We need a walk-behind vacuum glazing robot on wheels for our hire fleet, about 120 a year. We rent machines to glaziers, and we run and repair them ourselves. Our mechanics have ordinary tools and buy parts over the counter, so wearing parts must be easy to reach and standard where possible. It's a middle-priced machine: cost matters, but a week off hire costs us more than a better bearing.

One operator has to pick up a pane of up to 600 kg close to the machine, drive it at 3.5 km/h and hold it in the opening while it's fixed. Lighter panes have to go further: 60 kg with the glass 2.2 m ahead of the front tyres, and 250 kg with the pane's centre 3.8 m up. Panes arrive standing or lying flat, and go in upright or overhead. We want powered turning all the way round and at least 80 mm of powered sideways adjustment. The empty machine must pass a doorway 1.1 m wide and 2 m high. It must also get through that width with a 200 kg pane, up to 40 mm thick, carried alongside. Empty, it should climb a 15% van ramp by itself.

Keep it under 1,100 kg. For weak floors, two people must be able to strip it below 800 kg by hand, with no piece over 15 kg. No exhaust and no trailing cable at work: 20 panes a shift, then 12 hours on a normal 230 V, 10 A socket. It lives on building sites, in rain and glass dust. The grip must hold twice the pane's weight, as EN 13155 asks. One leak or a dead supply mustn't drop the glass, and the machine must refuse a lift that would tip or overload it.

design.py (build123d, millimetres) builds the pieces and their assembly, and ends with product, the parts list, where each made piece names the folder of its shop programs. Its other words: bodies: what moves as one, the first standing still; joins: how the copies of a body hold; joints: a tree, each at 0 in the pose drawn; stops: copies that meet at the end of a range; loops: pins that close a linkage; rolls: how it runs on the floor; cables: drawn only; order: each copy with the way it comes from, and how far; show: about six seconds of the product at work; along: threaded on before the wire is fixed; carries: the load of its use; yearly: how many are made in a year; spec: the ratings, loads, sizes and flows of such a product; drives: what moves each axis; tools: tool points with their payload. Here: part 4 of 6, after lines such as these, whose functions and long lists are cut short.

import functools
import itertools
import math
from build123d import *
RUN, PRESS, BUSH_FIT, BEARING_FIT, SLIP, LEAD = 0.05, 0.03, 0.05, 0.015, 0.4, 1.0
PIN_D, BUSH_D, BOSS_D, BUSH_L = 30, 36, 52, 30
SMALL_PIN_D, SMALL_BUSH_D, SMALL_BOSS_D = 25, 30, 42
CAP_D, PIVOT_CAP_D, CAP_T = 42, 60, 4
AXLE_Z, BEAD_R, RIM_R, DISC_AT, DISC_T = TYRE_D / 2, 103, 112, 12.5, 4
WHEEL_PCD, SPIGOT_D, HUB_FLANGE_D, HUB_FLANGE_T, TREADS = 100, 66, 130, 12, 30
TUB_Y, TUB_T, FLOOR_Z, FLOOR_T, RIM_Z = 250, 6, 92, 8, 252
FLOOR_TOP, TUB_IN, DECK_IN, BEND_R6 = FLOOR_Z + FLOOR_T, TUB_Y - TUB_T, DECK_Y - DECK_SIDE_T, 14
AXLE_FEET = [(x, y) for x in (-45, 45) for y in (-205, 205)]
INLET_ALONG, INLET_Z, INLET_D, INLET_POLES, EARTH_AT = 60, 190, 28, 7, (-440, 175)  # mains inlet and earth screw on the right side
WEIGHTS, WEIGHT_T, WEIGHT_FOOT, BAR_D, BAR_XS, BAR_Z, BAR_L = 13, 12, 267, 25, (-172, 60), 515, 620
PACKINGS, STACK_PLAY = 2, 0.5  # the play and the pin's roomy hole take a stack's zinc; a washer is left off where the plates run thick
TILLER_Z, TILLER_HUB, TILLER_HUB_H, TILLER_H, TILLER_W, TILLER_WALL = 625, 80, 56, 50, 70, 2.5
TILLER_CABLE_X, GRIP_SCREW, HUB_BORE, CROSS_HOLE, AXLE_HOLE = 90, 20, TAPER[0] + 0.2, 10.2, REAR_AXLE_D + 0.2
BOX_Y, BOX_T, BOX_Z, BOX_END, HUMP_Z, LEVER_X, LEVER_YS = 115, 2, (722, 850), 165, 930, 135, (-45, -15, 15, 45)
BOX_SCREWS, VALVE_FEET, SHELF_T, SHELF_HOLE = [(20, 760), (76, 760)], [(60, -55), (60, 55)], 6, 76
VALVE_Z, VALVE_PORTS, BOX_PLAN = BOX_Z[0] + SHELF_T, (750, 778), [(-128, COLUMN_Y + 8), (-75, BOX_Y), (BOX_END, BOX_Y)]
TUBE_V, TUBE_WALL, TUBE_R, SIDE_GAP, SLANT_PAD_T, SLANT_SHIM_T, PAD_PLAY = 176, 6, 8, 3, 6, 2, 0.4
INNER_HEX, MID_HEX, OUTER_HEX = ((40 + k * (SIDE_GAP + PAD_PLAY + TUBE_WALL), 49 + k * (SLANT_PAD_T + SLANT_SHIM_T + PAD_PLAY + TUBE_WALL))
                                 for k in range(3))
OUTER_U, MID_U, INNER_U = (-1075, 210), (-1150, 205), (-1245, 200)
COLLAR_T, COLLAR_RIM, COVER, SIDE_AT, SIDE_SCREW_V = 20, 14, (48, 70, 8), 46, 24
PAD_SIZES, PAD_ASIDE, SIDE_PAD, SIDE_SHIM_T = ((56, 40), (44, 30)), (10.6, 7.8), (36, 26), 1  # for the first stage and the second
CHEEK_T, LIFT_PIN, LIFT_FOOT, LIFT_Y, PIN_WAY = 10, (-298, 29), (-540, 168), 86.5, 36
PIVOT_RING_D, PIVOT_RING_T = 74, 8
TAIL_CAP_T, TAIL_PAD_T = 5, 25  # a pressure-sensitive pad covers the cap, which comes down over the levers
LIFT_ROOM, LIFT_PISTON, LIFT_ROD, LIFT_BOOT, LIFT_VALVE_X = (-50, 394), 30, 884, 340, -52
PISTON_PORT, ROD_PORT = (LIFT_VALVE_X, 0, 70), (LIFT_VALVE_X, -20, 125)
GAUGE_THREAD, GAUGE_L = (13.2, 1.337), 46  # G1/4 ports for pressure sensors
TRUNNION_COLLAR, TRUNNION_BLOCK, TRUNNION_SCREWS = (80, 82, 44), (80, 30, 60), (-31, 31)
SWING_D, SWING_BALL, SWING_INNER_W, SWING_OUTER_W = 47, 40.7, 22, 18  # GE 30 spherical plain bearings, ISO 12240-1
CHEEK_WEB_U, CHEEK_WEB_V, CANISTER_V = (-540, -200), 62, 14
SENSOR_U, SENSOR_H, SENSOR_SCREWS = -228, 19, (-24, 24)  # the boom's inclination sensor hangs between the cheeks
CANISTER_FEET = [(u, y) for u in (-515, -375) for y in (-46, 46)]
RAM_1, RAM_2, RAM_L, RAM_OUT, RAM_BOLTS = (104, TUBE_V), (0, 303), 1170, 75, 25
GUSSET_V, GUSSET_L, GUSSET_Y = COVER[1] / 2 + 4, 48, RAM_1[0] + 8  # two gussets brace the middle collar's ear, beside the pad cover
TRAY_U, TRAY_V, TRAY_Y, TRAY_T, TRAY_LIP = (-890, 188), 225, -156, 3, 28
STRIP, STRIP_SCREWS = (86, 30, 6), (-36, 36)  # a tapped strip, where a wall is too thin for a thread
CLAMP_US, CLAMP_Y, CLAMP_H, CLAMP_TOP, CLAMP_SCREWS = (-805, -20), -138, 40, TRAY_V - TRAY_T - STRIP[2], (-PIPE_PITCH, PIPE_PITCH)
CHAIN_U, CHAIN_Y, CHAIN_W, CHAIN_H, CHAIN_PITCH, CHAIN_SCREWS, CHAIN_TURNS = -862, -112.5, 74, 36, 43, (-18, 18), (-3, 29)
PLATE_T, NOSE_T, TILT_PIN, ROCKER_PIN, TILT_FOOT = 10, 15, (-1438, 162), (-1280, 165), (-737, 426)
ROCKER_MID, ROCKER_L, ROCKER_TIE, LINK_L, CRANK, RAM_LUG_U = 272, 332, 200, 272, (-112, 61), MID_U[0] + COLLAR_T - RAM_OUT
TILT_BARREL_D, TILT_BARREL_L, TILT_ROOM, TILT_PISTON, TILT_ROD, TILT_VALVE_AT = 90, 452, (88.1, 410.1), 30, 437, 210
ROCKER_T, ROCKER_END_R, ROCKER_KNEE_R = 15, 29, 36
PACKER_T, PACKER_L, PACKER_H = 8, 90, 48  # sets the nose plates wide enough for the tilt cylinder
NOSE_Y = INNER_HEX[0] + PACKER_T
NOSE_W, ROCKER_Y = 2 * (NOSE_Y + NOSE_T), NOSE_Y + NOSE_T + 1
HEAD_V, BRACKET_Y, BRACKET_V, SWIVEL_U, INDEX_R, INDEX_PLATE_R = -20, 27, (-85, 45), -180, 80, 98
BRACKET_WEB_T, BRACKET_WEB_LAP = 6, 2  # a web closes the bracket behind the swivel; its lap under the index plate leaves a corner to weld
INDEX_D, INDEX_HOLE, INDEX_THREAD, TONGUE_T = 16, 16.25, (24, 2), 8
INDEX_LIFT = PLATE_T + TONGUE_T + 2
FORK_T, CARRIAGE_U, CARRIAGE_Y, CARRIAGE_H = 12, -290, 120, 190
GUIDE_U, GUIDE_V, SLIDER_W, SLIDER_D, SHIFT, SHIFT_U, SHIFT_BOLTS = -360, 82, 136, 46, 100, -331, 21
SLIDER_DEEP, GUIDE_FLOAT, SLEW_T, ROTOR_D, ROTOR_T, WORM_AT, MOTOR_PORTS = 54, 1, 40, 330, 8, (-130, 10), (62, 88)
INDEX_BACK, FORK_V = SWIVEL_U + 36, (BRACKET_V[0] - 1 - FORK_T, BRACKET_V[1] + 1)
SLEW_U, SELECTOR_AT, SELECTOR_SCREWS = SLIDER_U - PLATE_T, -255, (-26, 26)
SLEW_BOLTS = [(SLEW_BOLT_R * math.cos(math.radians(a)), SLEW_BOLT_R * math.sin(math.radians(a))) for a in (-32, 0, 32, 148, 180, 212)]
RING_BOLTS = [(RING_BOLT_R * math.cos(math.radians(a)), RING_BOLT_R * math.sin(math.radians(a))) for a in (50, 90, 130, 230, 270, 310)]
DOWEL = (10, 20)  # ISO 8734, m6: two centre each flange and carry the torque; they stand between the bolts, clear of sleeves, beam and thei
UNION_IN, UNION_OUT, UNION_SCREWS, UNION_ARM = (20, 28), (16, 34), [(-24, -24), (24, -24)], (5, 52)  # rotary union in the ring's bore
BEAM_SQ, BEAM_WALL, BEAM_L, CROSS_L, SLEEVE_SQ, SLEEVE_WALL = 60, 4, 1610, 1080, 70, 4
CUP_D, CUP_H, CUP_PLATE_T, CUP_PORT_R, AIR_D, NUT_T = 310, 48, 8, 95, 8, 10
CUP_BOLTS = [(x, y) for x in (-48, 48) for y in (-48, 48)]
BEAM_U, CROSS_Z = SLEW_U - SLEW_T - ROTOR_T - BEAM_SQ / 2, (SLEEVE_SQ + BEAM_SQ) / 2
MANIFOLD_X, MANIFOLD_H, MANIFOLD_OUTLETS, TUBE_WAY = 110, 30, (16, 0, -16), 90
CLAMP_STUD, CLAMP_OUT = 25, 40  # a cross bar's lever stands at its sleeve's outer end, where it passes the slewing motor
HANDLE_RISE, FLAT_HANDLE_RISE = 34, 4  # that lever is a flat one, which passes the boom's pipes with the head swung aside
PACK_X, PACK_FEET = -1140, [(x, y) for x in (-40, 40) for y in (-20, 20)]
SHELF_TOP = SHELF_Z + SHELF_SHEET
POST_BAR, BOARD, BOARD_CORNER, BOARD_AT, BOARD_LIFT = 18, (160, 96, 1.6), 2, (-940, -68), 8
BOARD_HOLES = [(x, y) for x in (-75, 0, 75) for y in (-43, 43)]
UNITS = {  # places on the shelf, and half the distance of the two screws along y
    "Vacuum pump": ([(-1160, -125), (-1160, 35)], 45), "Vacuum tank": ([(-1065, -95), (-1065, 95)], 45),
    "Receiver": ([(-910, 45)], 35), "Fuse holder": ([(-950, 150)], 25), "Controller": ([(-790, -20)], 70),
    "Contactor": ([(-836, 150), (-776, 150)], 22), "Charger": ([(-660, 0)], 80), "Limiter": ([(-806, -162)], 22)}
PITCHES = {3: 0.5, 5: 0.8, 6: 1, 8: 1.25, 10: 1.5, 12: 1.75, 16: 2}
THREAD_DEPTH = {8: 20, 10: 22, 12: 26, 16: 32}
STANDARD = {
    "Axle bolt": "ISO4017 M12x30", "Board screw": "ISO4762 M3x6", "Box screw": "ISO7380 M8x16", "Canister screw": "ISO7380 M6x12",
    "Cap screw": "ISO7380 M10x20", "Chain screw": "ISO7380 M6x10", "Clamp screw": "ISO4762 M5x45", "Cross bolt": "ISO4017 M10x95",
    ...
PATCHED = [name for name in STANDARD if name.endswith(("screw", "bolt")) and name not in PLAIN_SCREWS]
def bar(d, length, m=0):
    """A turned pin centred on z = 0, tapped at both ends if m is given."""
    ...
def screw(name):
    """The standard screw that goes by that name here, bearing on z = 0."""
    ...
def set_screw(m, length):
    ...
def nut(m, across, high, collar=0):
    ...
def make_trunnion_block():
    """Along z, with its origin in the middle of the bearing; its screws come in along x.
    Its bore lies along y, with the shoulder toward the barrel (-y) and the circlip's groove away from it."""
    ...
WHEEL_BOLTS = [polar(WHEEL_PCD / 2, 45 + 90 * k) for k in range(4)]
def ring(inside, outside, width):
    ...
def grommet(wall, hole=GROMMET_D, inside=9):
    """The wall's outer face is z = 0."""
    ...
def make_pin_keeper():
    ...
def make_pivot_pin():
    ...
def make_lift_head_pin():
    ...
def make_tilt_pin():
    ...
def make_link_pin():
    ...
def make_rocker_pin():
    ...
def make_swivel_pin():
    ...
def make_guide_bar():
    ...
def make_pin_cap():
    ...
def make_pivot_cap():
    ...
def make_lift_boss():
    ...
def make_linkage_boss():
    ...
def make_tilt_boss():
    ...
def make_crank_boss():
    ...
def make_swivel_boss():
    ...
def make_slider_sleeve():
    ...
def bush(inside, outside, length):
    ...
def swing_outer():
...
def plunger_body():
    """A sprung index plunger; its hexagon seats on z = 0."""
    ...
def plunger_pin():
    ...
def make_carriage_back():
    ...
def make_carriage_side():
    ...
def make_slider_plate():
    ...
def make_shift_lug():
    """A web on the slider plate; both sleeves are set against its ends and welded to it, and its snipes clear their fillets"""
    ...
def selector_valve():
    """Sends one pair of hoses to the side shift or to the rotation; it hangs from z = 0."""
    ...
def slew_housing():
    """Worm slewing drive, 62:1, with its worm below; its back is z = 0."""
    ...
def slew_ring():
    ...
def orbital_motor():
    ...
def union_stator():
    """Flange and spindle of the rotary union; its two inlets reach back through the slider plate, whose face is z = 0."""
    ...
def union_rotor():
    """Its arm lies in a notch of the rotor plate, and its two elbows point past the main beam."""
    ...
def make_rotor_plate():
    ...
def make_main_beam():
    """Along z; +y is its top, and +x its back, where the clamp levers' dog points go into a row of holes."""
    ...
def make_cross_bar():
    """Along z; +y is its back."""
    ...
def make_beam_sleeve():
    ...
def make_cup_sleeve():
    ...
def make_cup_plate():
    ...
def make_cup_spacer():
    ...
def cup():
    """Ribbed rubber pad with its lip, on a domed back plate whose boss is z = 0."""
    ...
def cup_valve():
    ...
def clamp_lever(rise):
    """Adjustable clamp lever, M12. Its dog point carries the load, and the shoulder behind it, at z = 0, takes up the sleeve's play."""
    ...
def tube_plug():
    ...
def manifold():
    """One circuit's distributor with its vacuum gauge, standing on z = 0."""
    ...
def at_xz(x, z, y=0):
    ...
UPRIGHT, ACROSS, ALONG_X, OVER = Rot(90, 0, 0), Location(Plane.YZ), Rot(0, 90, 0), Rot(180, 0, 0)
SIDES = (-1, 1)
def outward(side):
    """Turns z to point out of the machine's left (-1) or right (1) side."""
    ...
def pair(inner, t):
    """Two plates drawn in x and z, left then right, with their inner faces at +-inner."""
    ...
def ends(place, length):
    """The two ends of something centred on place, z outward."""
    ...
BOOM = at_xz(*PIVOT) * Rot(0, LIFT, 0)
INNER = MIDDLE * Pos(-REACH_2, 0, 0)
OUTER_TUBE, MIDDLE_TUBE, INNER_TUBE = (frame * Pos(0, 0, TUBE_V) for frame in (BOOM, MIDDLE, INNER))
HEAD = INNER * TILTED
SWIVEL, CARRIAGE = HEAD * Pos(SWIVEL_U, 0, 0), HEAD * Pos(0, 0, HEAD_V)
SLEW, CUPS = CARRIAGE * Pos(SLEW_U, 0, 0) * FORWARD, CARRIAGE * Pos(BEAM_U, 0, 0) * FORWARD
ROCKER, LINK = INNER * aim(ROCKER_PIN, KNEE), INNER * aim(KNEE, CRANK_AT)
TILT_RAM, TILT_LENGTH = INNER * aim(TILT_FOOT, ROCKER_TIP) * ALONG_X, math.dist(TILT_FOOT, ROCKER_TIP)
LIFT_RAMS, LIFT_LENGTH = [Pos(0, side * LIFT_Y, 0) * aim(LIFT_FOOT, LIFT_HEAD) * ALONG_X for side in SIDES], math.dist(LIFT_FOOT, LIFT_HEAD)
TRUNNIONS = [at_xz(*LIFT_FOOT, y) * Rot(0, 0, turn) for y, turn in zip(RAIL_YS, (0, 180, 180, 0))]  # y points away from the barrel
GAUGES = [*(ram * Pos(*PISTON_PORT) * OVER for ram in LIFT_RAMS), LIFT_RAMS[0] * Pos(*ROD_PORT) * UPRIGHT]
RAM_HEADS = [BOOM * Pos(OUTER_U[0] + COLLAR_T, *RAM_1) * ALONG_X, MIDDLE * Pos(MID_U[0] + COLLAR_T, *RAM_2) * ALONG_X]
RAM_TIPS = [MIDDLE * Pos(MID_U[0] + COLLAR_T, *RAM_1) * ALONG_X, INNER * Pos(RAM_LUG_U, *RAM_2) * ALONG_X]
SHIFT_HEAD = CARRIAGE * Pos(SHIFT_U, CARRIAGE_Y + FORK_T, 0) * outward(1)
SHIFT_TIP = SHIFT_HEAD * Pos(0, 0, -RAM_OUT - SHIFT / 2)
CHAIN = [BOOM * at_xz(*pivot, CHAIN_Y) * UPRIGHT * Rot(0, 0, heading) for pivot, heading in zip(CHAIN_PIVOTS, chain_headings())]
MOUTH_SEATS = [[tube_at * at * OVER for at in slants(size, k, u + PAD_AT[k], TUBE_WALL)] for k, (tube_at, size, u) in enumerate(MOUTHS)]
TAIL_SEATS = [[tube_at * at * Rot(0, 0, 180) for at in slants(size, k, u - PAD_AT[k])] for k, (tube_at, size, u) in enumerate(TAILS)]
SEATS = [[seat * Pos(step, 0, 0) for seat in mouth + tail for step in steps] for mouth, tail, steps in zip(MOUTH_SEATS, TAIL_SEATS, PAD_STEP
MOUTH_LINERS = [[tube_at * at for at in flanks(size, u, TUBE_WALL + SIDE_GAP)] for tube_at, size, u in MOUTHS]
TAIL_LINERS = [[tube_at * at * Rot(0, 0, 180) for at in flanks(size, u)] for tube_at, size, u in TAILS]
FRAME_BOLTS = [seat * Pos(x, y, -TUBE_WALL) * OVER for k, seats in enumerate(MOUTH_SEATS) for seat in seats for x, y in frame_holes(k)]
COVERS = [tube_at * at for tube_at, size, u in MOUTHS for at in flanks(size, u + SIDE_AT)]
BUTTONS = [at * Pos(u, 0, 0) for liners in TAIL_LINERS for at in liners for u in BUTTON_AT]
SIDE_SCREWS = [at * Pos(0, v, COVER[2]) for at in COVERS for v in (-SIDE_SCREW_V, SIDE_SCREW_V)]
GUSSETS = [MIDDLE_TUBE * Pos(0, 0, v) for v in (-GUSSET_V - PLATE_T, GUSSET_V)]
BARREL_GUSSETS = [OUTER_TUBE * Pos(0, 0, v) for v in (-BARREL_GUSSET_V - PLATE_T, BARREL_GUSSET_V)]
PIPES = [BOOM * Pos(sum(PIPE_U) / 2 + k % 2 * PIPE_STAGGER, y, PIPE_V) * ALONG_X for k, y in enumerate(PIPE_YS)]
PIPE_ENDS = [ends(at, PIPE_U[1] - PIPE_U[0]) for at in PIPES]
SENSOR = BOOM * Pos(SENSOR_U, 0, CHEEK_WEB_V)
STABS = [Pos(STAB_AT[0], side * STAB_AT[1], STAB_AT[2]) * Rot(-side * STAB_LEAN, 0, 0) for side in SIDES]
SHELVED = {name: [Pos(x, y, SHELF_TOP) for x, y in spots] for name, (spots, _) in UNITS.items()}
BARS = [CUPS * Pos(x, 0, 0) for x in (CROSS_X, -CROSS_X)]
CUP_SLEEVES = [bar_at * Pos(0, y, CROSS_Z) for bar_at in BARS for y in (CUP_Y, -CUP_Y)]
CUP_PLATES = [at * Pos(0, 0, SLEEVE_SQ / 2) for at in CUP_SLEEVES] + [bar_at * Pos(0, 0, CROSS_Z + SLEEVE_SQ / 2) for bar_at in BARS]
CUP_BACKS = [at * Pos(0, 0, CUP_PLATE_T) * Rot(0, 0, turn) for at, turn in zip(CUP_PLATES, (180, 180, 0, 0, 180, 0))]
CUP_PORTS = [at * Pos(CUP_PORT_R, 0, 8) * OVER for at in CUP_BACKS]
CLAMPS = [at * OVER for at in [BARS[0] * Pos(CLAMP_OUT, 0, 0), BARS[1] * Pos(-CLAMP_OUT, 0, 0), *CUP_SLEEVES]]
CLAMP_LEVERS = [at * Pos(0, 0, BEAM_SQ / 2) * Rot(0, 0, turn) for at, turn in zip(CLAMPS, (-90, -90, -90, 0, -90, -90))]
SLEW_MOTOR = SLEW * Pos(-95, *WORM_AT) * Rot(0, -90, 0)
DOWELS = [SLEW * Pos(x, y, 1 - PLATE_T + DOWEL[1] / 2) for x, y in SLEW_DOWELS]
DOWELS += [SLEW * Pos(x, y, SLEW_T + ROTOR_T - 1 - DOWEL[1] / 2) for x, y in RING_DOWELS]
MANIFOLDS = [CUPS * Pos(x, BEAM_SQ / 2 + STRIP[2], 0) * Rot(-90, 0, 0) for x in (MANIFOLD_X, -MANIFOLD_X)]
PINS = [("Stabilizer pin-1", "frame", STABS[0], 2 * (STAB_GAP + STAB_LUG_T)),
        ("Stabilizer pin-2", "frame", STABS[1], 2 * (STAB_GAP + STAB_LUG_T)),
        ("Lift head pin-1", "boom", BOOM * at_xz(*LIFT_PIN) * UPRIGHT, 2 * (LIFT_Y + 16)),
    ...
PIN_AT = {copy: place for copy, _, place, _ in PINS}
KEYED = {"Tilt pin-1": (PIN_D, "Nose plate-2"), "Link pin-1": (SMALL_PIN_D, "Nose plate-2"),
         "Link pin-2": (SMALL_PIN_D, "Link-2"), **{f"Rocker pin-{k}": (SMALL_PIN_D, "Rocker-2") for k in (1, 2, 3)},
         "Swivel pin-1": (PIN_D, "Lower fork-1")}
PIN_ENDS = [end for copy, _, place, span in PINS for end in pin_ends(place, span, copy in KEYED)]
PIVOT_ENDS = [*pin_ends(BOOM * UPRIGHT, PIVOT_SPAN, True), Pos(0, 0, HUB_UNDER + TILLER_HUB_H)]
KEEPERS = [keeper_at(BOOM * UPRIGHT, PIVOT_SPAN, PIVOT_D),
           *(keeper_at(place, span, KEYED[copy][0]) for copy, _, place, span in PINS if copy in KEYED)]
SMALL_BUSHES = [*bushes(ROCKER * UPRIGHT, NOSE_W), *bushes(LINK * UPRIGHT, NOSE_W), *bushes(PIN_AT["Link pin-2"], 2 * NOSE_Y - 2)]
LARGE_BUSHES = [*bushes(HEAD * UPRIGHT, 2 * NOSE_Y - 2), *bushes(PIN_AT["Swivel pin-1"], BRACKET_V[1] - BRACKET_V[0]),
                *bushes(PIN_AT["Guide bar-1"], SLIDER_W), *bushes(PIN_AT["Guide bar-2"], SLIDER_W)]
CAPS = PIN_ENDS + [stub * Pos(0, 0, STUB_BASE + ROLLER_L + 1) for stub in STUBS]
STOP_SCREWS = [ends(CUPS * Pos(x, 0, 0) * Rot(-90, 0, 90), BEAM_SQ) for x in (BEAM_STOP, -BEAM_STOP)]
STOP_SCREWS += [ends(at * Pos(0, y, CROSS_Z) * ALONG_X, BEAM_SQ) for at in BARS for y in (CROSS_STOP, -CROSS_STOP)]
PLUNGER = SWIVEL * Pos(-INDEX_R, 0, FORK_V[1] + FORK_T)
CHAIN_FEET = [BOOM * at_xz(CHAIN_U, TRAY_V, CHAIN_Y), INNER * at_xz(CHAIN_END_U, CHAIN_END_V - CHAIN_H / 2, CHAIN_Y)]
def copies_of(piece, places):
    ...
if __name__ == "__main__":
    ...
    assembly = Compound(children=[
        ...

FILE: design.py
        *copies_of(screw("Board screw"), [Pos(BOARD_AT[0] + x, BOARD_AT[1] + y, SHELF_TOP + BOARD_LIFT + BOARD[2]) for x, y in BOARD_HOLES]),  # Board screw
        # lift
        *copies_of(lift_barrel(), LIFT_RAMS),  # Lift barrel
        *copies_of(lift_rod(), [ram * Pos(0, 0, LIFT_LENGTH - LIFT_ROD) for ram in LIFT_RAMS]),  # Lift rod
        *copies_of(lift_rod_head(), [ram * Pos(0, 0, LIFT_LENGTH) for ram in LIFT_RAMS]),  # Lift rod head
        *copies_of(pressure_sensor(), GAUGES),  # Pressure sensor
        *copies_of(make_trunnion_block(), [at * ALONG_X for at in TRUNNIONS]),  # Trunnion block
        *copies_of(swing_outer(), [at * UPRIGHT for at in TRUNNIONS]),  # Trunnion bearing outer
        *copies_of(swing_inner(), [at * UPRIGHT for at in TRUNNIONS]),  # Trunnion bearing inner
        *copies_of(circlip(), [at * Pos(0, SWING_OUTER_W / 2, 0) * outward(1) for at in TRUNNIONS]),  # Trunnion circlip
        *copies_of(screw("Trunnion screw"), [at * Pos(x, 0, TRUNNION_BLOCK[2] / 2) for at in TRUNNIONS for x in TRUNNION_SCREWS]),  # Trunnion screw
        *copies_of(grommet(TUB_T, PIN_WAY, 0), [at_xz(*LIFT_FOOT, side * TUB_Y) * outward(side) for side in SIDES]),  # Tub plug
        PIN_AT["Lift head pin-1"] * make_lift_head_pin(),  # Lift head pin-1
        BOOM * UPRIGHT * make_pivot_pin(),  # Pivot pin-1
        # boom
        *copies_of(make_outer_half(), [OUTER_TUBE * OVER, OUTER_TUBE]),  # Outer half
        OUTER_TUBE * Pos(OUTER_U[0], 0, 0) * ACROSS * make_outer_collar(),  # Outer collar-1
        *copies_of(make_barrel_gusset(), BARREL_GUSSETS),  # Barrel gusset
        OUTER_TUBE * Pos(OUTER_U[1], 0, 0) * ACROSS * make_tail_cap(),  # Tail cap-1
        OUTER_TUBE * Pos(OUTER_U[1] + TAIL_CAP_T, 0, 0) * ACROSS * tail_pad(),  # Tail pad-1
        *copies_of(make_cheek(), [BOOM * at for at in pair(OUTER_HEX[0], CHEEK_T)]),  # Cheek
        *copies_of(make_pivot_ring(), [BOOM * at for at in pair(OUTER_HEX[0] + CHEEK_T, PIVOT_RING_T)]),  # Pivot ring
        BOOM * Pos(0, 0, CHEEK_WEB_V) * make_cheek_web(),  # Cheek web-1
        SENSOR * inclination_sensor(),  # Inclination sensor-1
        *copies_of(screw("Sensor screw"), [SENSOR * Pos(0, y, -SENSOR_H) * OVER for y in SENSOR_SCREWS]),  # Sensor screw

        PIN_AT["Lift head pin-1"] * make_lift_boss(),  # Lift boss-1
        PIN_AT["Lift head pin-1"] * Pos(0, -(PIN_D - RUN) / 2 - 12, 0) * UPRIGHT * set_screw(8, 12),  # Set screw-1
        BOOM * make_chain_tray(),  # Chain tray-1
        BOOM * Pos(0, 0, CANISTER_V) * Rot(0, -90, 0) * canister(),  # Canister-1
        *copies_of(screw("Canister screw"), [BOOM * Pos(u, y, CHEEK_WEB_V - 6) * OVER for u, y in CANISTER_FEET]),  # Canister screw
        *copies_of(make_clamp_strip(), [BOOM * Pos(u, CLAMP_Y, CLAMP_TOP) * Rot(0, 0, 90) for u in CLAMP_US]),  # Clamp strip
        *copies_of(pipe_clamp(1), [BOOM * Pos(u, 0, 0) for u in CLAMP_US]),  # Pipe clamp
        *copies_of(pipe_clamp(-1), [BOOM * Pos(u, 0, 0) for u in CLAMP_US]),  # Pipe clamp cap
        *copies_of(screw("Clamp screw"), [BOOM * Pos(u, CLAMP_Y + y, CLAMP_TOP - CLAMP_H) * OVER for u in CLAMP_US for y in CLAMP_SCREWS]),  # Clamp screw
        *copies_of(make_boom_pipe(), PIPES),  # Boom pipe
        *copies_of(hose_end(), sum(PIPE_ENDS, [])),  # Hose end
        *copies_of(make_middle_half(), [MIDDLE_TUBE * OVER, MIDDLE_TUBE]),  # Middle half
        MIDDLE_TUBE * Pos(MID_U[0], 0, 0) * ACROSS * make_middle_collar(),  # Middle collar-1
        *copies_of(make_crest_gusset(), [MIDDLE_TUBE * at for at in pair(GUSSET_V, PLATE_T)]),  # Crest gusset
        *copies_of(make_ear_gusset(), GUSSETS),  # Ear gusset
        *copies_of(make_inner_half(), [INNER_TUBE * OVER, INNER_TUBE]),  # Inner half
        *copies_of(make_pad_cover(), COVERS[:2]),  # Outer pad cover
        *copies_of(make_pad_cover(), COVERS[2:]),  # Middle pad cover
        *copies_of(make_wide_frame(), MOUTH_SEATS[0]),  # Wide frame
        *copies_of(make_narrow_frame(), MOUTH_SEATS[1]),  # Narrow frame
        *copies_of(make_wide_pocket(), TAIL_SEATS[0]),  # Wide pocket
        *copies_of(make_narrow_pocket(), TAIL_SEATS[1]),  # Narrow pocket
        *copies_of(make_wide_shim(), SEATS[0]),  # Wide shim
        *copies_of(make_narrow_shim(), SEATS[1]),  # Narrow shim
        *copies_of(make_wide_pad(), [at * Pos(0, 0, SLANT_SHIM_T) for at in SEATS[0]]),  # Wide pad
        *copies_of(make_narrow_pad(), [at * Pos(0, 0, SLANT_SHIM_T) for at in SEATS[1]]),  # Narrow pad
        *copies_of(make_wide_liner(), MOUTH_LINERS[0] + TAIL_LINERS[0]),  # Wide liner
        *copies_of(make_narrow_liner(), MOUTH_LINERS[1] + TAIL_LINERS[1]),  # Narrow liner
        *copies_of(make_side_pad(), [at * Pos(0, 0, -TUBE_WALL - SIDE_GAP) for at in COVERS]),  # Side pad
        *copies_of(make_side_shim(), [at * Pos(0, 0, -SIDE_SHIM_T) for at in COVERS]),  # Side shim
        *copies_of(screw("Slant pad screw"), FRAME_BOLTS),  # Slant pad screw
        *copies_of(ring(8.4, 21, 2), SIDE_SCREWS),  # Side pad washer
        *copies_of(screw("Side pad screw"), [at * Pos(0, 0, 2) for at in SIDE_SCREWS]),  # Side pad screw
        *copies_of(make_side_button(), BUTTONS),  # Side button
        RAM_HEADS[0] * ram_barrel(50),  # Main extension barrel-1
        RAM_TIPS[0] * ram_rod(50),  # Main extension rod-1
        RAM_HEADS[1] * ram_barrel(40),  # Extension barrel-1
        RAM_TIPS[1] * ram_rod(40),  # Extension rod-1
        *copies_of(screw("Flange screw"), [ram * Pos(x, y, -COLLAR_T) * OVER for ram in RAM_HEADS for x, y in square(RAM_BOLTS)]),  # Flange screw
        *copies_of(screw("Rod bolt"), [tip * Pos(0, 0, -COLLAR_T) * OVER for tip in RAM_TIPS]),  # Rod bolt
        CHAIN[0] * chain_link(True, (-1,)),  # Chain foot-1
        *copies_of(chain_link(False), CHAIN[1:-1:2]),  # Inner link
        *copies_of(chain_link(True), CHAIN[2:-1:2]),  # Outer link
        CHAIN[-1] * chain_link(True, (1,)),  # Chain head-1
        *copies_of(screw("Chain bolt"), [CHAIN_FEET[0] * Pos(0, y, 3) for y in CHAIN_SCREWS]),  # Chain bolt
        *copies_of(nut(6, 10, 5.2, 1.8), [CHAIN_FEET[0] * Pos(0, y, -TRAY_T) * OVER for y in CHAIN_SCREWS]),  # Chain nut
        *copies_of(screw("Chain screw"), [CHAIN_FEET[1] * Pos(0, y, 3) for y in CHAIN_SCREWS]),  # Chain screw
        # nose and tilt linkage
        *copies_of(make_nose_plate(), [INNER * at for at in pair(NOSE_Y, NOSE_T)]),  # Nose plate
        *copies_of(make_nose_packer(), [INNER * at for at in pair(INNER_HEX[0], PACKER_T)]),  # Nose packer
        INNER_TUBE * Pos(INNER_U[0] - PLATE_T, 0, 0) * ACROSS * make_nose_bulkhead(),  # Nose bulkhead-1
        INNER * Pos(RAM_LUG_U - COLLAR_T, *RAM_2) * ACROSS * make_ram_lug(),  # Ram lug-1
        INNER * Pos(0, 0, CHAIN_END_V - CHAIN_H / 2 - 6) * make_chain_bracket(),  # Chain bracket-1
        *copies_of(make_linkage_boss(), [ROCKER * UPRIGHT, LINK * UPRIGHT]),  # Linkage boss
        *copies_of(make_rocker(), [ROCKER * at for at in pair(ROCKER_Y, ROCKER_T)]),  # Rocker
        ROCKER * Pos(ROCKER_TIE, 0, 0) * UPRIGHT * make_rocker_tie(),  # Rocker tie-1
        *copies_of(make_link(), [LINK * at for at in pair(NOSE_Y, NOSE_T)]),  # Link
        *copies_of(bush(SMALL_PIN_D, SMALL_BUSH_D, BUSH_L), SMALL_BUSHES),  # Small bush
        TILT_RAM * tilt_barrel(),  # Tilt barrel-1
        TILT_RAM * tilt_valve(),  # Tilt valve-1
        TILT_RAM * Pos(0, 0, TILT_LENGTH - TILT_ROD) * tilt_rod(),  # Tilt rod-1
        PIN_AT["Tilt pin-1"] * make_tilt_pin(),  # Tilt pin-1
        *copies_of(make_link_pin(), [PIN_AT["Link pin-1"], PIN_AT["Link pin-2"]]),  # Link pin
        *copies_of(make_rocker_pin(), [PIN_AT[f"Rocker pin-{k}"] for k in (1, 2, 3)]),  # Rocker pin
        # head
        *copies_of(make_bracket_side(), [HEAD * at for at in pair(BRACKET_Y, PLATE_T)]),  # Bracket side
        HEAD * UPRIGHT * make_tilt_boss(),  # Tilt boss-1
        PIN_AT["Link pin-2"] * make_crank_boss(),  # Crank boss-1
        PIN_AT["Swivel pin-1"] * make_swivel_boss(),  # Swivel boss-1
        SWIVEL * Pos(0, 0, BRACKET_V[1] - PLATE_T) * make_index_plate(),  # Index plate-1
        SWIVEL * Pos(0, 0, BRACKET_V[0]) * make_bracket_floor(),  # Bracket floor-1
        HEAD * Pos(INDEX_BACK - BRACKET_WEB_LAP, 0, 0) * ACROSS * make_bracket_web(),  # Bracket web-1
        *copies_of(bush(PIN_D, BUSH_D, BUSH_L), LARGE_BUSHES),  # Large bush
        SWIVEL * Pos(0, 0, BRACKET_V[1]) * ring(PIN_D + 0.3, BOSS_D, 1),  # Thrust washer-1
        SWIVEL * Pos(0, 0, FORK_V[1]) * make_upper_fork(),  # Upper fork-1
        SWIVEL * Pos(0, 0, FORK_V[0]) * make_lower_fork(),  # Lower fork-1
        SWIVEL * Pos(0, 0, FORK_V[1] - INDEX_LIFT) * make_index_tongue(),  # Index tongue-1
        PIN_AT["Swivel pin-1"] * make_swivel_pin(),  # Swivel pin-1
        PLUNGER * plunger_body(),  # Index body-1
        PLUNGER * plunger_pin(),  # Index pin-1
        CARRIAGE * Pos(CARRIAGE_U - FORK_T, 0, 0) * ACROSS * make_carriage_back(),  # Carriage back-1
        *copies_of(make_carriage_side(), [CARRIAGE * at for at in pair(CARRIAGE_Y, FORK_T)]),  # Carriage side
        *copies_of(make_guide_bar(), [PIN_AT["Guide bar-1"], PIN_AT["Guide bar-2"]]),  # Guide bar
        HEAD * Pos(SELECTOR_AT, 0, FORK_V[0]) * selector_valve(),  # Selector valve-1
        *copies_of(screw("Selector screw"), [HEAD * Pos(SELECTOR_AT, y, FORK_V[0] - 40) * OVER for y in SELECTOR_SCREWS]),  # Selector screw
        SLEW * Pos(0, 0, -PLATE_T) * make_slider_plate(),  # Slider plate-1
        *copies_of(make_slider_sleeve(), [PIN_AT["Guide bar-1"], PIN_AT["Guide bar-2"]]),  # Slider sleeve
        CARRIAGE * Pos(0, CARRIAGE_Y + FORK_T - RAM_OUT - SHIFT / 2, 0) * UPRIGHT * make_shift_lug(),  # Shift lug-1
        SHIFT_HEAD * shift_barrel(),  # Shift barrel-1
        SHIFT_TIP * shift_rod(),  # Shift rod-1
        *copies_of(screw("Shift screw"), [SHIFT_HEAD * Pos(x, y, 15) for x, y in square(SHIFT_BOLTS)]),  # Shift screw
        SHIFT_TIP * Pos(0, 0, -FORK_T) * OVER * screw("Shift rod screw"),  # Shift rod screw-1
        SLEW * slew_housing(),  # Slew housing-1
        SLEW * slew_ring(),  # Slew ring-1
        SLEW_MOTOR * orbital_motor(),  # Slew motor-1
        *copies_of(bar(DOWEL[0] + BEARING_FIT, DOWEL[1]), DOWELS),  # Dowel
        SLEW * union_stator(),  # Union stator-1
        SLEW * union_rotor(),  # Union rotor-1
        *copies_of(screw("Union screw"), [SLEW * Pos(x, y, -PLATE_T) * OVER for x, y in UNION_SCREWS]),  # Union screw
        *copies_of(screw("Slew screw"), [SLEW * Pos(x, y, -PLATE_T) * OVER for x, y in SLEW_BOLTS]),  # Slew screw
        # cup frame
        SLEW * Pos(0, 0, SLEW_T) * make_rotor_plate(),  # Rotor plate-1
        *copies_of(screw("Rotor screw"), [SLEW * Pos(x, y, SLEW_T + ROTOR_T) for x, y in RING_BOLTS]),  # Rotor screw
        CUPS * ALONG_X * make_main_beam(),  # Main beam-1
        *copies_of(make_manifold_strip(), [at * Pos(0, 0, -STRIP[2]) for at in MANIFOLDS]),  # Manifold strip
        *copies_of(manifold(), MANIFOLDS),  # Manifold
        *copies_of(screw("Manifold screw"), [at * Pos(x, 0, MANIFOLD_H) for at in MANIFOLDS for x in STRIP_SCREWS]),  # Manifold screw
        *copies_of(make_beam_sleeve(), [at * Rot(0, 0, turn) * Rot(-90, 0, 0) * ALONG_X for at, turn in zip(BARS, (0, 180))]),  # Beam sleeve
        *copies_of(make_cross_bar(), [at * Pos(0, 0, CROSS_Z) * Rot(-90, 0, 0) for at in BARS]),  # Cross bar
        *copies_of(tube_plug(), [*ends(CUPS * ALONG_X, BEAM_L), *(end for at in BARS for end in ends(at * Pos(0, 0, CROSS_Z) * Rot(-90, 0, 0), CROSS_L))]),  # Tube plug
        *copies_of(screw("Stop screw"), [head for head, _ in STOP_SCREWS]),  # Stop screw
        *copies_of(nut(6, 10, 5.2, 1.8), [tip for _, tip in STOP_SCREWS]),  # Stop nut
        *copies_of(make_cup_sleeve(), [at * Rot(-90, 0, 0) for at in CUP_SLEEVES]),  # Cup sleeve
        *copies_of(make_cup_spacer(), [at * Pos(0, 0, CROSS_Z + BEAM_SQ / 2) for at in BARS]),  # Cup spacer
        *copies_of(make_cup_plate(), CUP_PLATES),  # Cup plate
        *copies_of(nut(12, 19, NUT_T), [at * Pos(0, 0, SLEEVE_SQ / 2) for at in CLAMPS]),  # Weld nut
        *copies_of(clamp_lever(FLAT_HANDLE_RISE), CLAMP_LEVERS[:2]),  # Flat lever
        *copies_of(clamp_lever(HANDLE_RISE), CLAMP_LEVERS[2:]),  # Clamp lever
        *copies_of(cup(), CUP_BACKS),  # Cup
        *copies_of(screw("Cup screw"), [at * Pos(x, y, 0) * OVER for at in CUP_PLATES for x, y in CUP_BOLTS]),  # Cup screw
        *copies_of(cup_valve(), CUP_PORTS),  # Cup valve
        # caps of the pins
        *copies_of(make_pin_keeper(), KEEPERS[:1]),  # Red keeper
        *copies_of(make_pin_keeper(), KEEPERS[1:]),  # Black keeper
        *copies_of(make_pin_cap(), CAPS),  # Pin cap
        *copies_of(screw("Cap screw"), [at * Pos(0, 0, CAP_T) for at in CAPS]),  # Cap screw
        *copies_of(make_pivot_cap(), PIVOT_ENDS),  # Pivot cap
        *copies_of(screw("Pivot screw"), [at * Pos(0, 0, CAP_T) for at in PIVOT_ENDS]),  # Pivot screw
    ])


# ---------------------------------------------------------------- pieces

S355, RED, BLACK, ZINC = "structural steel S355", "#d8170e paint", "#1c1c21 paint", "zinc steel"
MADE = {
    (S355, RED): ["Tub floor", "Tub side left", "Tub side right", "Tub nose", "Bulkhead", "Kink web", "Kink tie", "Lug backing", "Deck side", "Deck top",
                  "Deck arch", "Column side left", "Column side right", "Column front", "Column back",
                  "Pivot boss", "Valve shelf", "Shelf gusset", "Battery stop", "Upper lug", "Lower lug", "Stop bar", "Steering sleeve",
                  "Steering stop", "Lift rail", "Rail packer", "Outer half", "Outer collar", "Tail cap", "Cheek", "Pivot ring", "Cheek web",
                  "Lift boss", "Clamp strip", "Barrel gusset", "Tub flange"],
    (S355, BLACK): ["Middle half", "Middle collar", "Crest gusset", "Ear gusset", "Inner half", "Nose plate", "Nose bulkhead", "Ram lug", "Chain bracket",
                    "Linkage boss", "Rocker", "Rocker tie", "Link", "Bracket side", "Tilt boss",
                    "Crank boss", "Swivel boss", "Index plate", "Bracket floor", "Bracket web", "Upper fork", "Lower fork", "Carriage back",
                    "Carriage side", "Slider plate", "Slider sleeve", "Shift lug", "Rotor plate",
                    "Main beam", "Beam sleeve", "Cross bar", "Cup sleeve", "Cup spacer", "Cup plate",
                    "Steering post", "Rear axle", "Tiller hub", "Stop peg", "Nose packer", "Index tongue", "Manifold strip",
                    "Wide pocket", "Narrow pocket"],
    (S355, ZINC): ["Weight bar", "Stabilizer arm", "Stabilizer boss", "Roller stub", "Rear hub", "Hub spacer", "Post spacer",
                   "Trunnion block", "Axle washer", "Pin cap", "Pivot cap", "Shelf post", "Cone spacer", "Wide frame", "Narrow frame"],
    ("galvanised steel DX51D", ZINC): ["Wide shim", "Narrow shim", "Side shim"],
    ("mild steel S235", RED): ["Mudguard left", "Mudguard right", "Mudguard flange", "Chain tray"],
    ("mild steel S235", BLACK): ["Tiller", "Panel back"],
    ("mild steel S235", ZINC): ["Counterweight", "Battery strap", "Equipment shelf", "Boom pipe"],
    ("aluminium 6063-T6", "aluminium"): ["Hood tab"],
    ("steel DC01", BLACK): ["Box side left", "Box side right", "Box lid", "Panel cover"],
    ("alloy steel 42CrMo4", ZINC): ["Pivot pin", "Lift head pin", "Tilt pin", "Link pin",
                                    "Rocker pin", "Swivel pin", "Stabilizer pin", "Lock pin"],
    ("alloy steel 42CrMo4", "chrome"): ["Guide bar"],
    ("acetal (POM)", "black plastic"): ["Wide pad", "Narrow pad", "Wide liner", "Narrow liner", "Side pad", "Side button", "Roller"],
    ("ABS", RED): ["Hood"],
    ("FR4", "green plastic"): ["Relay board"]}


def thread(d, start, toward, depth, male=False, pitch=None):
    return {"male": male, "d": d, "pitch": pitch or PITCHES[d], "from": list(start), "to": [a + b * depth for a, b in zip(start, toward)]}


def bought(name, finish, grams=None, threads=(), material="steel"):
    entry = {"bought": name, "finish": finish, "material": material, "grams": grams, "threads": list(threads)}
    return {key: value for key, value in entry.items() if value}


def shelf_unit(key, name, finish, grams):
    return bought(name, finish, grams, [thread(6, (0, side * UNITS[key][1], 0), UP, 12) for side in SIDES], "aluminium")


UP, DOWN, LEFT, RIGHT, FRONT, REAR = (0, 0, 1), (0, 0, -1), (0, -1, 0), (0, 1, 0), (-1, 0, 0), (1, 0, 0)
AXLE_UNIT = "transaxle 24 V 1.2 kW 30:1 for 1500 kg, with differential, motor and spring-applied brake 20 Nm"
WHEEL_UNIT, GRIP_UNIT = "wheel 16 x 6.50-8, filled tyre for 750 kg on a four-bolt steel rim", "tiller head 24 V with throttle, belly switch and key"
VALVE_UNIT = "hydraulic valve bank, four sections, 24 V coils, hand levers with direction contacts, normally open dump valve, 10 MPa port relief on the tilt"
SLEW_UNIT = "worm slewing drive 62:1, 1300 Nm, tilting moment 3000 Nm, doweled faces, with orbital motor"
UNION_UNIT = "rotary union for vacuum, two passages of 6 mm, G1/8"
LIFT_UNIT = "hydraulic cylinder 63/35 x 414, shouldered trunnions 30 x 24, with counterbalance valve and G1/4 gauge ports"
SWING_UNIT = "self-aligning spherical plain bearing GE 30, 30x47x22, PTFE-lined"
MAIN_RAM_UNIT = "hydraulic cylinder 50/25 x 1000, head flange, feed-through rod, counterbalance cartridge"
RAM_UNIT = "hydraulic cylinder 40/25 x 1000, head flange, counterbalance cartridge"
TILT_UNIT = "hydraulic cylinder 80/40 x 292 with double load-holding valve"
SHIFT_UNIT = "hydraulic cylinder 32/18 x 100, head flange, pilot-operated check valves and throttles"
PLUNGER_UNIT = "index plunger M24x2, hardened pin 16, stroke 20, spring-loaded, with rest position"
TAPER_UNIT, PANEL_THREAD = "taper roller bearing 32008 X", [thread(22, (0, 0, 0), DOWN, 14, True, 1.5)]
BOUGHT = {
    "Pivot bush": bought("self-lubricating bush ISO 4379 40x48x40", "bronze", material="bronze"),
    "Large bush": bought("self-lubricating bush ISO 4379 30x36x30", "bronze", material="bronze"),
    "Trunnion bearing outer": bought(SWING_UNIT, "blackened steel"), "Trunnion bearing inner": bought(SWING_UNIT, "chrome"),
    "Trunnion circlip": bought("circlip DIN 472 47x1.75", ZINC, material="spring steel") | {"flexible": True},
    "Small bush": bought("self-lubricating bush ISO 4379 25x30x30", "bronze", material="bronze"),
    "Thrust washer": bought("thrust washer 30x52x1", "bronze", material="bronze"),
    "Weight washer": bought("plain washer 26x44x4", ZINC), "Side pad washer": bought("heavy washer 8.4x21x2", ZINC),
    "Linch pin": bought("linch pin DIN 11023 6 mm, spring clip", ZINC, 20),
    "Transaxle": bought(AXLE_UNIT, "grey paint", 22000, [thread(12, (x, y, FLOOR_TOP - AXLE_Z), UP, 26) for x, y in AXLE_FEET], "cast iron"),
    "Traction motor": bought(AXLE_UNIT, BLACK, 9500), "Parking brake": bought(AXLE_UNIT, ZINC, 2200),
    "Half shaft": bought(AXLE_UNIT, "blackened steel", 3800, [thread(12, (x, y, DISC_AT), DOWN, HUB_FLANGE_T) for x, y in WHEEL_BOLTS]),
    "Tyre": bought(WHEEL_UNIT, "black rubber", 13300, material="rubber"), "Rim": bought(WHEEL_UNIT, "#b9bec6 paint", 3000),
    "Post bearing cup": bought(TAPER_UNIT, "steel", 100), "Post bearing cone": bought(TAPER_UNIT, "steel", 170),
    "Post shim": bought("shim ring DIN 988 40x50, chosen to set the bearings' play", "steel"),
    "Load cell": bought("ring load cell 10 kN, 68x52x20, two bridges, IP67", "stainless steel", 180),
    "Inclination sensor": bought("inclination sensor 24 V, two channels, IP67, M12 plug", "black plastic", 110, material="aluminium"),
    "Tail pad": bought("pressure-sensitive safety pad 24 V, monitored, IP65, 25 mm thick, cut to the tail's outline", "black rubber", 250,
                       material="rubber EPDM"),
    "Dowel": bought("hardened dowel pin ISO 8734 10x20", "steel"), "Hose end": bought("hose end DKOL 12L with cutting ring", ZINC, 70),
    "Union stator": bought(UNION_UNIT, "aluminium", 260, [thread(6, (x, y, 0), UP, 12) for x, y in UNION_SCREWS], "aluminium"),
    "Union rotor": bought(UNION_UNIT, "aluminium", 210, material="aluminium"),
    "Index body": bought(PLUNGER_UNIT, "blackened steel", 110, [thread(INDEX_THREAD[0], (0, 0, 0), DOWN, FORK_T, True, INDEX_THREAD[1])]),
    "Index pin": bought(PLUNGER_UNIT, "blackened steel", 130),
    "Shelf grommet": bought("grommet 50 x 3", "black rubber", material="rubber EPDM"),
    "Tub plug": bought("blind grommet 36 x 6", "black rubber", material="rubber EPDM"),
    "Panel grommet": bought("grommet 26 x 8", "black rubber", material="rubber EPDM"),
    "Strap foam": bought("self-adhesive foam tape 30 x 6", "black rubber", material="foam"),
    "Stop foam": bought("self-adhesive foam tape 8 x 6", "black rubber", material="foam"),
    "Battery isolator": bought("battery isolator 24 V 250 A with key, IP65", "black plastic", 220, material="PA6 V0"),
    "Mains inlet": bought("mains inlet 230 V 10 A, 2P+E (live, neutral, earth), IP67, with cap", "black plastic",
                          45, [thread(INLET_D, (0, 0, 0), DOWN, 16, True, 1.5)], "PA6 V0"),
    "Inlet nut": bought("lock nut M28x1.5", "black plastic", 5, [thread(INLET_D, (0, 0, 0), UP, 7, pitch=1.5)], "PA6"),
    "Earth lug": bought("toothed ring terminal M6", "brass", material="brass"),
    "Post seal": bought("shaft seal 50x68x6 NBR", "black rubber", 18, material="rubber NBR"),
    "Post cover": bought("push-on cap 60 mm", "black rubber", 30, material="rubber EPDM"),
    "Deck grommet": bought("grommet 20 x 6", "black rubber", material="rubber EPDM"),
    "Tiller grommet": bought("grommet 20 x 2.5", "black rubber", material="rubber EPDM"),

    "Tiller head": bought(GRIP_UNIT, "#2b2f38 plastic", 1500,
                          [thread(8, (-GRIP_SCREW, side * (TILLER_W / 2 - TILLER_WALL - 0.2), 0), (0, -side, 0), 16) for side in SIDES], "aluminium"),
    "Throttle": bought(GRIP_UNIT, "#e8960f plastic", 25, material="PA6"), "Belly switch": bought(GRIP_UNIT, "#8e1f2b plastic", 70, material="PA6"),
    "Valve bank": bought(VALVE_UNIT, "blackened steel", 9500,
                         [*(thread(8, (x, side * (BOX_Y - BOX_T), z), (0, -side, 0), 16) for x, z in BOX_SCREWS for side in SIDES),
                                                               *(thread(8, (x, y, VALVE_Z), UP, 18) for x, y in VALVE_FEET)], "cast iron"),
    "Valve lever": bought(VALVE_UNIT, "chrome", 38), "Lever knob": bought(VALVE_UNIT, "black plastic", 12, material="PA6"),
    "Stop button": bought("emergency stop button 22 mm, two normally closed contacts, 24 V 10 A", "#d01818 plastic", 50, PANEL_THREAD, "PA6"),
    "Green lamp": bought("signal lamp 22 mm 24 V 0.5 W, green", "#18a040 plastic", 20, PANEL_THREAD, "PC"),
    "Red lamp": bought("signal lamp 22 mm 6 to 28 V 0.5 W, red", "#d01818 plastic", 20, PANEL_THREAD, "PC"),
    "Overload lamp": bought("signal lamp with buzzer 22 mm 24 V 1 W, amber", "#e8960f plastic", 25, PANEL_THREAD, "PC"),
    "Release button": bought("guarded push button 22 mm 24 V 10 A", "black plastic", 35, PANEL_THREAD, "PA6"),
    "Vacuum switch": bought("selector switch 22 mm 24 V 10 A, three make contacts and one break", "black plastic", 60, PANEL_THREAD, "PA6"),
    "Head switch": bought("rocker switch 22 mm 24 V 10 A", "black plastic", 20, PANEL_THREAD, "PA6"),
    "Key switch": bought("main key switch 22 mm 24 V 10 A", "#9aa0a6 plastic", 50, PANEL_THREAD, "PA6"),
    "Sounder": bought("sounder 22 mm 6 to 28 V 0.5 W", "black plastic", 25, PANEL_THREAD, "PA6"),
    "Device nut": bought("lock nut M22x1.5", "black plastic", 3, [thread(22, (0, 0, 0), UP, 6, pitch=1.5)], "PA6"),
    "Battery": bought("AGM battery 12 V 120 Ah", "dark grey plastic", 35000, material="PP"),
    "Power pack": bought("hydraulic power pack 24 V 2 kW, 5 L/min, 180 bar, with relief valve, filter and filled tank", "#3a3d42 paint",
                         18000, [thread(10, (x, y, 0), UP, 22) for x, y in PACK_FEET], "aluminium"),
    "Vacuum pump": shelf_unit("Vacuum pump", "diaphragm vacuum pump 24 V 48 W, 32 L/min", "aluminium", 1300),
    "Vacuum tank": shelf_unit("Vacuum tank", "vacuum reservoir 0.6 L with check valve, filter, two-point vacuum switch and bistable release valve, two 24 V coils",
                              "#2456b0 paint", 1000),
    "Receiver": shelf_unit("Receiver", "radio receiver 24 V with valve drivers and stop relay, sold with its belt transmitter", "#e0b010 plastic", 600),
    "Limiter": shelf_unit("Limiter", "load moment limiter 24 V, with inputs for load cell, 3 pressures, inclination, levers and tail pad, and safety relay outputs",
                          "#55585c plastic", 350),
    "Fuse holder": shelf_unit("Fuse holder", "fuse holder with negative bar: 175 A slow main fuse, 20 A charger fuse, 10 A control fuse, 15 A vacuum fuse",
                              "black plastic", 150),
    "Controller": shelf_unit("Controller", "traction controller 24 V 200 A with brake output and creep input", "aluminium", 1400),
    "Contactor": shelf_unit("Contactor", "contactor 24 V 200 A", "black plastic", 450),
    "Charger": shelf_unit("Charger", "battery charger 230 V to 24 V 15 A, sealed, double insulated, with 4 A mains fuse", "aluminium", 2000),
    "Board spacer": bought("hexagon spacer M3x8, male and female", "brass", 1,
                           [thread(3, (0, 0, 0), DOWN, 5, True), thread(3, (0, 0, BOARD_LIFT), DOWN, 7)], "brass"),
    "Pressure sensor": bought("pressure sensor 250 bar G1/4, 24 V, two channels 4 to 20 mA, IP67, M12 plug", "stainless steel", 70,
                              [thread(GAUGE_THREAD[0], (0, 0, 0), DOWN, 12, True, GAUGE_THREAD[1])]),
    "Lift barrel": bought(LIFT_UNIT, BLACK, 7400,
                          [thread(GAUGE_THREAD[0], at, toward, 14, pitch=GAUGE_THREAD[1]) for at, toward in ((PISTON_PORT, UP), (ROD_PORT, RIGHT))]),
    "Lift rod": bought(LIFT_UNIT, "chrome", 4800), "Lift rod head": bought(LIFT_UNIT, BLACK, 2400),
    "Main extension barrel": bought(MAIN_RAM_UNIT, BLACK, 9200, [thread(8, (x, y, 0), UP, 15) for x, y in square(RAM_BOLTS)]),
    "Main extension rod": bought(MAIN_RAM_UNIT, "chrome", 4900, [thread(16, (0, 0, 0), UP, THREAD_DEPTH[16])]),
    "Extension barrel": bought(RAM_UNIT, BLACK, 7600, [thread(8, (x, y, 0), UP, 15) for x, y in square(RAM_BOLTS)]),
    "Extension rod": bought(RAM_UNIT, "chrome", 4700, [thread(16, (0, 0, 0), UP, THREAD_DEPTH[16])]),
    "Tilt barrel": bought(TILT_UNIT, BLACK, 8600), "Tilt rod": bought(TILT_UNIT, "chrome", 5900), "Tilt valve": bought(TILT_UNIT, ZINC, 1700),
    "Shift barrel": bought(SHIFT_UNIT, BLACK, 1300), "Shift rod": bought(SHIFT_UNIT, "chrome", 580, [thread(10, (0, 0, 0), UP, THREAD_DEPTH[10])]),
    "Canister": bought("document canister 72 x 310", "black plastic", 350, material="HDPE"),
    **{name: bought("pipe clamp for four 12 mm pipes", "black plastic", grams, material="PP")
       for name, grams in (("Pipe clamp", 33), ("Pipe clamp cap", 17))},
    **{name: bought("drag chain 36 x 74, pitch 43, with end brackets", "black plastic", material="PA6-GF30")
       for name in ("Chain foot", "Inner link", "Outer link", "Chain head")},
    "Selector valve": bought("6/2 selector valve 24 V 30 W", "blackened steel", 1300),
    "Slew housing": bought(SLEW_UNIT, BLACK, 7200, [thread(8, (x, y, 0), UP, 18) for x, y in SLEW_BOLTS], "cast iron"),
    "Slew ring": bought(SLEW_UNIT, "blackened steel", 3200, [thread(10, (x, y, SLEW_T), DOWN, 22) for x, y in RING_BOLTS]),
    "Slew motor": bought(SLEW_UNIT, BLACK, 2100),
    "Tube plug": bought("ribbed tube plug 60x60x4", "black plastic", material="LDPE"),
    "Manifold": bought("vacuum manifold G1/4, three outlets, with gauge", "#3a3d42 paint", 320, material="aluminium"),
    "Weld nut": bought("weld nut DIN 929 M12", BLACK, None, [thread(12, (0, 0, 0), UP, NUT_T)]),
    "Flat lever": bought("flat adjustable clamp lever M12x25 with dog point", BLACK, 170, [thread(12, (0, 0, 0), UP, CLAMP_STUD, True)]),
    "Clamp lever": bought("adjustable clamp lever M12x25 with dog point", BLACK, 170, [thread(12, (0, 0, 0), UP, CLAMP_STUD, True)]),
    "Cup": bought("vacuum cup 310 mm, rubber on an aluminium plate, M8 and G1/4", "#121214 plastic", 2600,
                  [*(thread(8, (x, y, 0), UP, 18) for x, y in CUP_BOLTS), thread(13.2, (CUP_PORT_R, 0, 8), UP, 12, pitch=1.337)], "aluminium"),
    "Cup valve": bought("shut-off ball valve G1/4", "chrome", 70, [thread(13.2, (0, 0, 0), DOWN, 9, True, 1.337)], "brass")}
pieces = {name: {"folder": name.lower().replace(" ", "_"), "material": material, "finish": finish}
          for (material, finish), names in MADE.items() for name in names}
for folder, names in (("pad_cover", ("Outer pad cover", "Middle pad cover")), ("pin_keeper", ("Red keeper", "Black keeper"))):
    pieces |= {name: {"folder": folder, "material": S355, "finish": finish} for name, finish in zip(names, (RED, BLACK))}
pieces |= {name: {"bought": size + " with nylon locking patch DIN 267-28" * (name in PATCHED)} for name, size in STANDARD.items()} | BOUGHT


# ---------------------------------------------------------------- bodies, joins and order of assembly

bodies, joins = {"frame": []}, []


def n(name, first=1, last=None):
    """The copies first to last of a piece."""
    return [f"{name}-{k}" for k in range(first, (last or first) + 1)]


def way(frame, direction=UP):
    return [round(v, 6) for v in (frame * Pos(*direction)).position - frame.position]


def spot(frame, *point):
    return [round(v, 3) for v in (frame * Pos(*point)).position]


def put(body, copies, direction=None, travel=0, **held):
    """One step: the copies join a body, and each is welded, pressed or glued to the copies named."""
    bodies.setdefault(body, []).extend(copies)
    joins.extend([copy, other, kind] for kind, others in held.items() for copy in copies for other in others)
    return {"put": copies} | ({"from": list(direction), "travel": travel} if direction else {})


def unit(parts, direction, travel, **held):
    """One step for a bought unit whose parts lie on several bodies."""
    steps = [put(body, copies, direction, travel, **(held if k == 0 else {})) for k, (body, copies) in enumerate(parts.items())]
    return steps[0] | {"put": [copy for step in steps for copy in step["put"]]}


def group(name, steps, direction=None, travel=0, **path):
    return [{"group": name, "steps": steps}, {"put": ["@" + name]} | ({"from": list(direction), "travel": travel} if direction else path)]


def both(body, name, travel, each=1, frame=Pos(), **held):
    """Two steps: the left copies from the left, the right ones from the right."""
    return [put(body, n(name, k * each + 1, (k + 1) * each), way(frame, side), travel, **held) for k, side in enumerate((LEFT, RIGHT))]


def bushed(body, name, first, boss, place):
    return [put(body, n(name, first + k), way(place, side), 60, press=[boss]) for k, side in enumerate((UP, DOWN))]


def pinned(copy):
    """A pin goes in, then a cap and a screw on each of its ends."""
    k = list(PIN_AT).index(copy)
    _, body, place, length = PINS[k]
    steps = [put(body, [copy], way(place), length + 200)]
    for end in (2 * k, 2 * k + 1):
        steps += [put(body, n(name, end + 1), way(PIN_ENDS[end]), 30) for name in ("Pin cap", "Cap screw")]
    return steps


def keepers(body, plate_copy, direction):
    """Once the holes are reamed, each keyed pin's keeper is welded on."""
    copies = n("Black keeper", 1, len(KEYED))
    return put(body, [copy for copy, (_, on) in zip(copies, KEYED.values()) if on == plate_copy], direction, 20, weld=[plate_copy])


def capped(body, k):
    return [put(body, n(name, k + 1), way(PIVOT_ENDS[k]), 30) for name in ("Pivot cap", "Pivot screw")]


FLOOR, DECK_SIDES, COLUMN_SIDES = n("Tub floor"), n("Deck side", 1, 2), ["Column side left-1", "Column side right-1"]
TUB_SIDES, NAMES, AHEAD, ASTERN = ["Tub side left-1", "Tub side right-1"], ("left", "right"), way(BOOM, FRONT), way(BOOM, REAR)

chassis = [
    *group("column", [
        put("frame", COLUMN_SIDES[1:]),
        put("frame", n("Column front"), LEFT, 100, weld=COLUMN_SIDES), put("frame", n("Column back"), LEFT, 100, weld=COLUMN_SIDES),
        put("frame", COLUMN_SIDES[:1], LEFT, 50), put("frame", n("Pivot boss"), LEFT, 130, weld=COLUMN_SIDES),
        put("frame", n("Valve shelf"), REAR, 100, weld=n("Column back")),
        put("frame", n("Shelf gusset"), REAR, 300, weld=n("Column back") + n("Valve shelf"))]),
    put("frame", FLOOR, DOWN, 50, weld=COLUMN_SIDES),
    *(put("frame", n("Lift rail", 2 * k + 1), FRONT, 100, weld=[*FLOOR, COLUMN_SIDES[k]]) for k in (0, 1)),
    put("frame", n("Deck arch"), REAR, 700, weld=FLOOR + COLUMN_SIDES), put("frame", n("Deck top"), REAR, 700, weld=COLUMN_SIDES + n("Column back")),
    # Deck side, packer and outer rail are welded together on the bench; one floor fillet then runs round all three, and seals the laps.
    *(step for k, side in enumerate((LEFT, RIGHT)) for step in group(f"{NAMES[k]} deck side", [
        put("frame", [DECK_SIDES[k]], weld=FLOOR + n("Deck top") + n("Deck arch")),
        put("frame", n("Rail packer", k + 1), side, 30, weld=[DECK_SIDES[k]]),
        put("frame", n("Lift rail", 2 * k + 2), side, 30, weld=FLOOR + n("Rail packer", k + 1))], side, 200)),
    put("frame", n("Kink tie"), UP, 200, weld=[*FLOOR, *DECK_SIDES, "Lift rail-1", "Lift rail-3"]),
    put("frame", n("Steering sleeve"), DOWN, 520, weld=n("Deck top") + n("Deck arch")),
    put("frame", n("Steering stop"), FRONT, 0, weld=n("Deck top")) | {"path": [[0, 0, 35], [400, 0, 0]]},
    put("frame", n("Tub nose"), FRONT, 50, weld=FLOOR), put("frame", n("Battery stop", 1, 2), UP, 200, weld=FLOOR),
    *(put("frame", [TUB_SIDES[k]], side, 200, weld=FLOOR + n("Tub nose") + [DECK_SIDES[k]]) for k, side in enumerate((LEFT, RIGHT))),
    put("frame", n("Bulkhead", 1, 2), UP, 200, weld=FLOOR + TUB_SIDES)]
for k, side in enumerate((LEFT, RIGHT)):
    lugs = n("Upper lug", k + 1) + n("Lower lug", k + 1)
    chassis += [put("frame", n("Kink web", k + 1), UP, 200, weld=[*FLOOR, TUB_SIDES[k], DECK_SIDES[k], f"Lift rail-{2 * k + 2}"]),
                put("frame", n("Tub flange", k + 1), UP, 400, weld=[TUB_SIDES[k], DECK_SIDES[k], "Bulkhead-2", *n("Kink web", k + 1)]),
                put("frame", n("Lug backing", k + 1), UP, 200, weld=[TUB_SIDES[k], *n("Bulkhead", 1, 2)]),
                put("frame", lugs, side, 200, weld=[TUB_SIDES[k]]), put("frame", n("Stop bar", 2 * k + 1, 2 * k + 2), way(STABS[k]), 150, weld=lugs)]

running_gear = [
    put("frame", n("Weight bar", 1, 2), LEFT, 650), put("frame", n("Deck grommet"), UP, 30),
    *bushed("frame", "Pivot bush", 1, "Pivot boss-1", UPRIGHT),
    unit({"frame": n("Transaxle") + n("Traction motor") + n("Parking brake"), "left wheel": n("Half shaft", 1), "right wheel": n("Half shaft", 2)},
         UP, 260),
    put("frame", n("Axle bolt", 1, 4), DOWN, 40),
    put("frame", n("Load cell"), DOWN, 360), unit({"frame": n("Post bearing cup", 1), "steering": n("Post bearing cone", 1)}, DOWN, 340),
    put("steering", n("Cone spacer"), UP, 320), put("steering", n("Post shim"), UP, 180),
    unit({"frame": n("Post bearing cup", 2), "steering": n("Post bearing cone", 2)}, UP, 60, press=n("Steering sleeve")),
    put("frame", n("Post seal", 1), DOWN, 340, press=n("Steering sleeve")), put("frame", n("Post seal", 2), UP, 40, press=n("Steering sleeve")),
    *group("post", [put("steering", n("Steering post")), put("steering", n("Rear axle"), LEFT, 200, weld=n("Steering post"))], DOWN, 600),
    put("steering", n("Post spacer"), UP, 80),
    *group("tiller", [
        put("steering", n("Tiller hub")), put("steering", n("Tiller"), REAR, 50, weld=n("Tiller hub")),
        put("steering", n("Stop peg"), DOWN, 90, weld=n("Tiller")), put("steering", n("Tiller grommet"), RIGHT, 30),
        put("steering", n("Tiller head") + n("Throttle", 1, 2) + n("Belly switch"), REAR, 80), *both("steering", "Grip screw", 30)], UP, 60),
    # The hub's cross hole is finished through the post's, once the bearings are shimmed.
    *capped("steering", 2), put("steering", n("Cross bolt"), LEFT, 120), put("steering", n("Cross nut"), RIGHT, 40),
    put("steering", n("Lock screw"), LEFT, 40), put("steering", n("Post cover"), UP, 10, press=n("Pivot cap", 3))]
for k, (name, side) in enumerate(zip(NAMES, (LEFT, RIGHT))):
    wheel, hub, inward = f"{name} rear wheel", n("Rear hub", k + 1), (0, -side[1], 0)
    bearing = lambda j, direction: unit({wheel: n("Hub bearing outer", 2 * k + j), "steering": n("Hub bearing inner", 2 * k + j)},
                                        direction, 40, press=hub)
    running_gear += [
        *group(f"{name} hub", [put(wheel, hub), bearing(1, inward), put("steering", n("Hub spacer", k + 1), side, 80), bearing(2, side)], side, 250),
        put("steering", n("Axle washer", k + 1), side, 30), put("steering", n("Hub bolt", k + 1), side, 40),
        put(wheel, n("Tyre", k + 3) + n("Rim", k + 3), side, 300), put(wheel, n("Wheel bolt", 4 * k + 9, 4 * k + 12), side, 80),
        *group(f"{name} mudguard", [put("frame", n("Mudguard flange", k + 1)),
                                    put("frame", [f"Mudguard {name}-1"], UP, 60, weld=n("Mudguard flange", k + 1))], UP, 260),
        put("frame", n("Mudguard screw", 2 * k + 1, 2 * k + 2), side, 30),
        put(f"{name} wheel", n("Tyre", k + 1) + n("Rim", k + 1), side, 250), put(f"{name} wheel", n("Wheel bolt", 4 * k + 1, 4 * k + 4), side, 80),
        *group(f"{name} stabilizer", [
            put(f"{name} stabilizer", n("Stabilizer arm", k + 1)),
            put(f"{name} stabilizer", n("Stabilizer boss", k + 1), way(STABS[k]), 60, weld=n("Stabilizer arm", k + 1)),
            put(f"{name} stabilizer", n("Roller stub", k + 1), REAR, 30, weld=n("Stabilizer arm", k + 1)),
            put(f"{name} roller", n("Roller", k + 1), REAR, 100),
            *(put(f"{name} stabilizer", n(part, len(PIN_ENDS) + k + 1), REAR, 30) for part in ("Pin cap", "Cap screw"))],
               way(STABS[k], (0.5, side[1], 0)), 300),
        *pinned(f"Stabilizer pin-{k + 1}"), put(f"{name} lock", n("Lock pin", k + 1), way(STABS[k]), 100),
        *(put("frame", n("Counterweight", k * WEIGHTS + j + 1), side, 220) for j in range(WEIGHTS)),
        *(put("frame", n("Weight washer", 2 * j + 1, 2 * j + 2), side, 50) for j in range(k * PACKINGS, (k + 1) * PACKINGS)),
        *(put("frame", n("Linch pin", 2 * k + j + 1), UP, 90, clamp=n("Weight bar", j + 1)) for j in (0, 1))]

SHELF_COPIES = [copy for name, places in SHELVED.items() for copy in n(name, 1, len(places))]
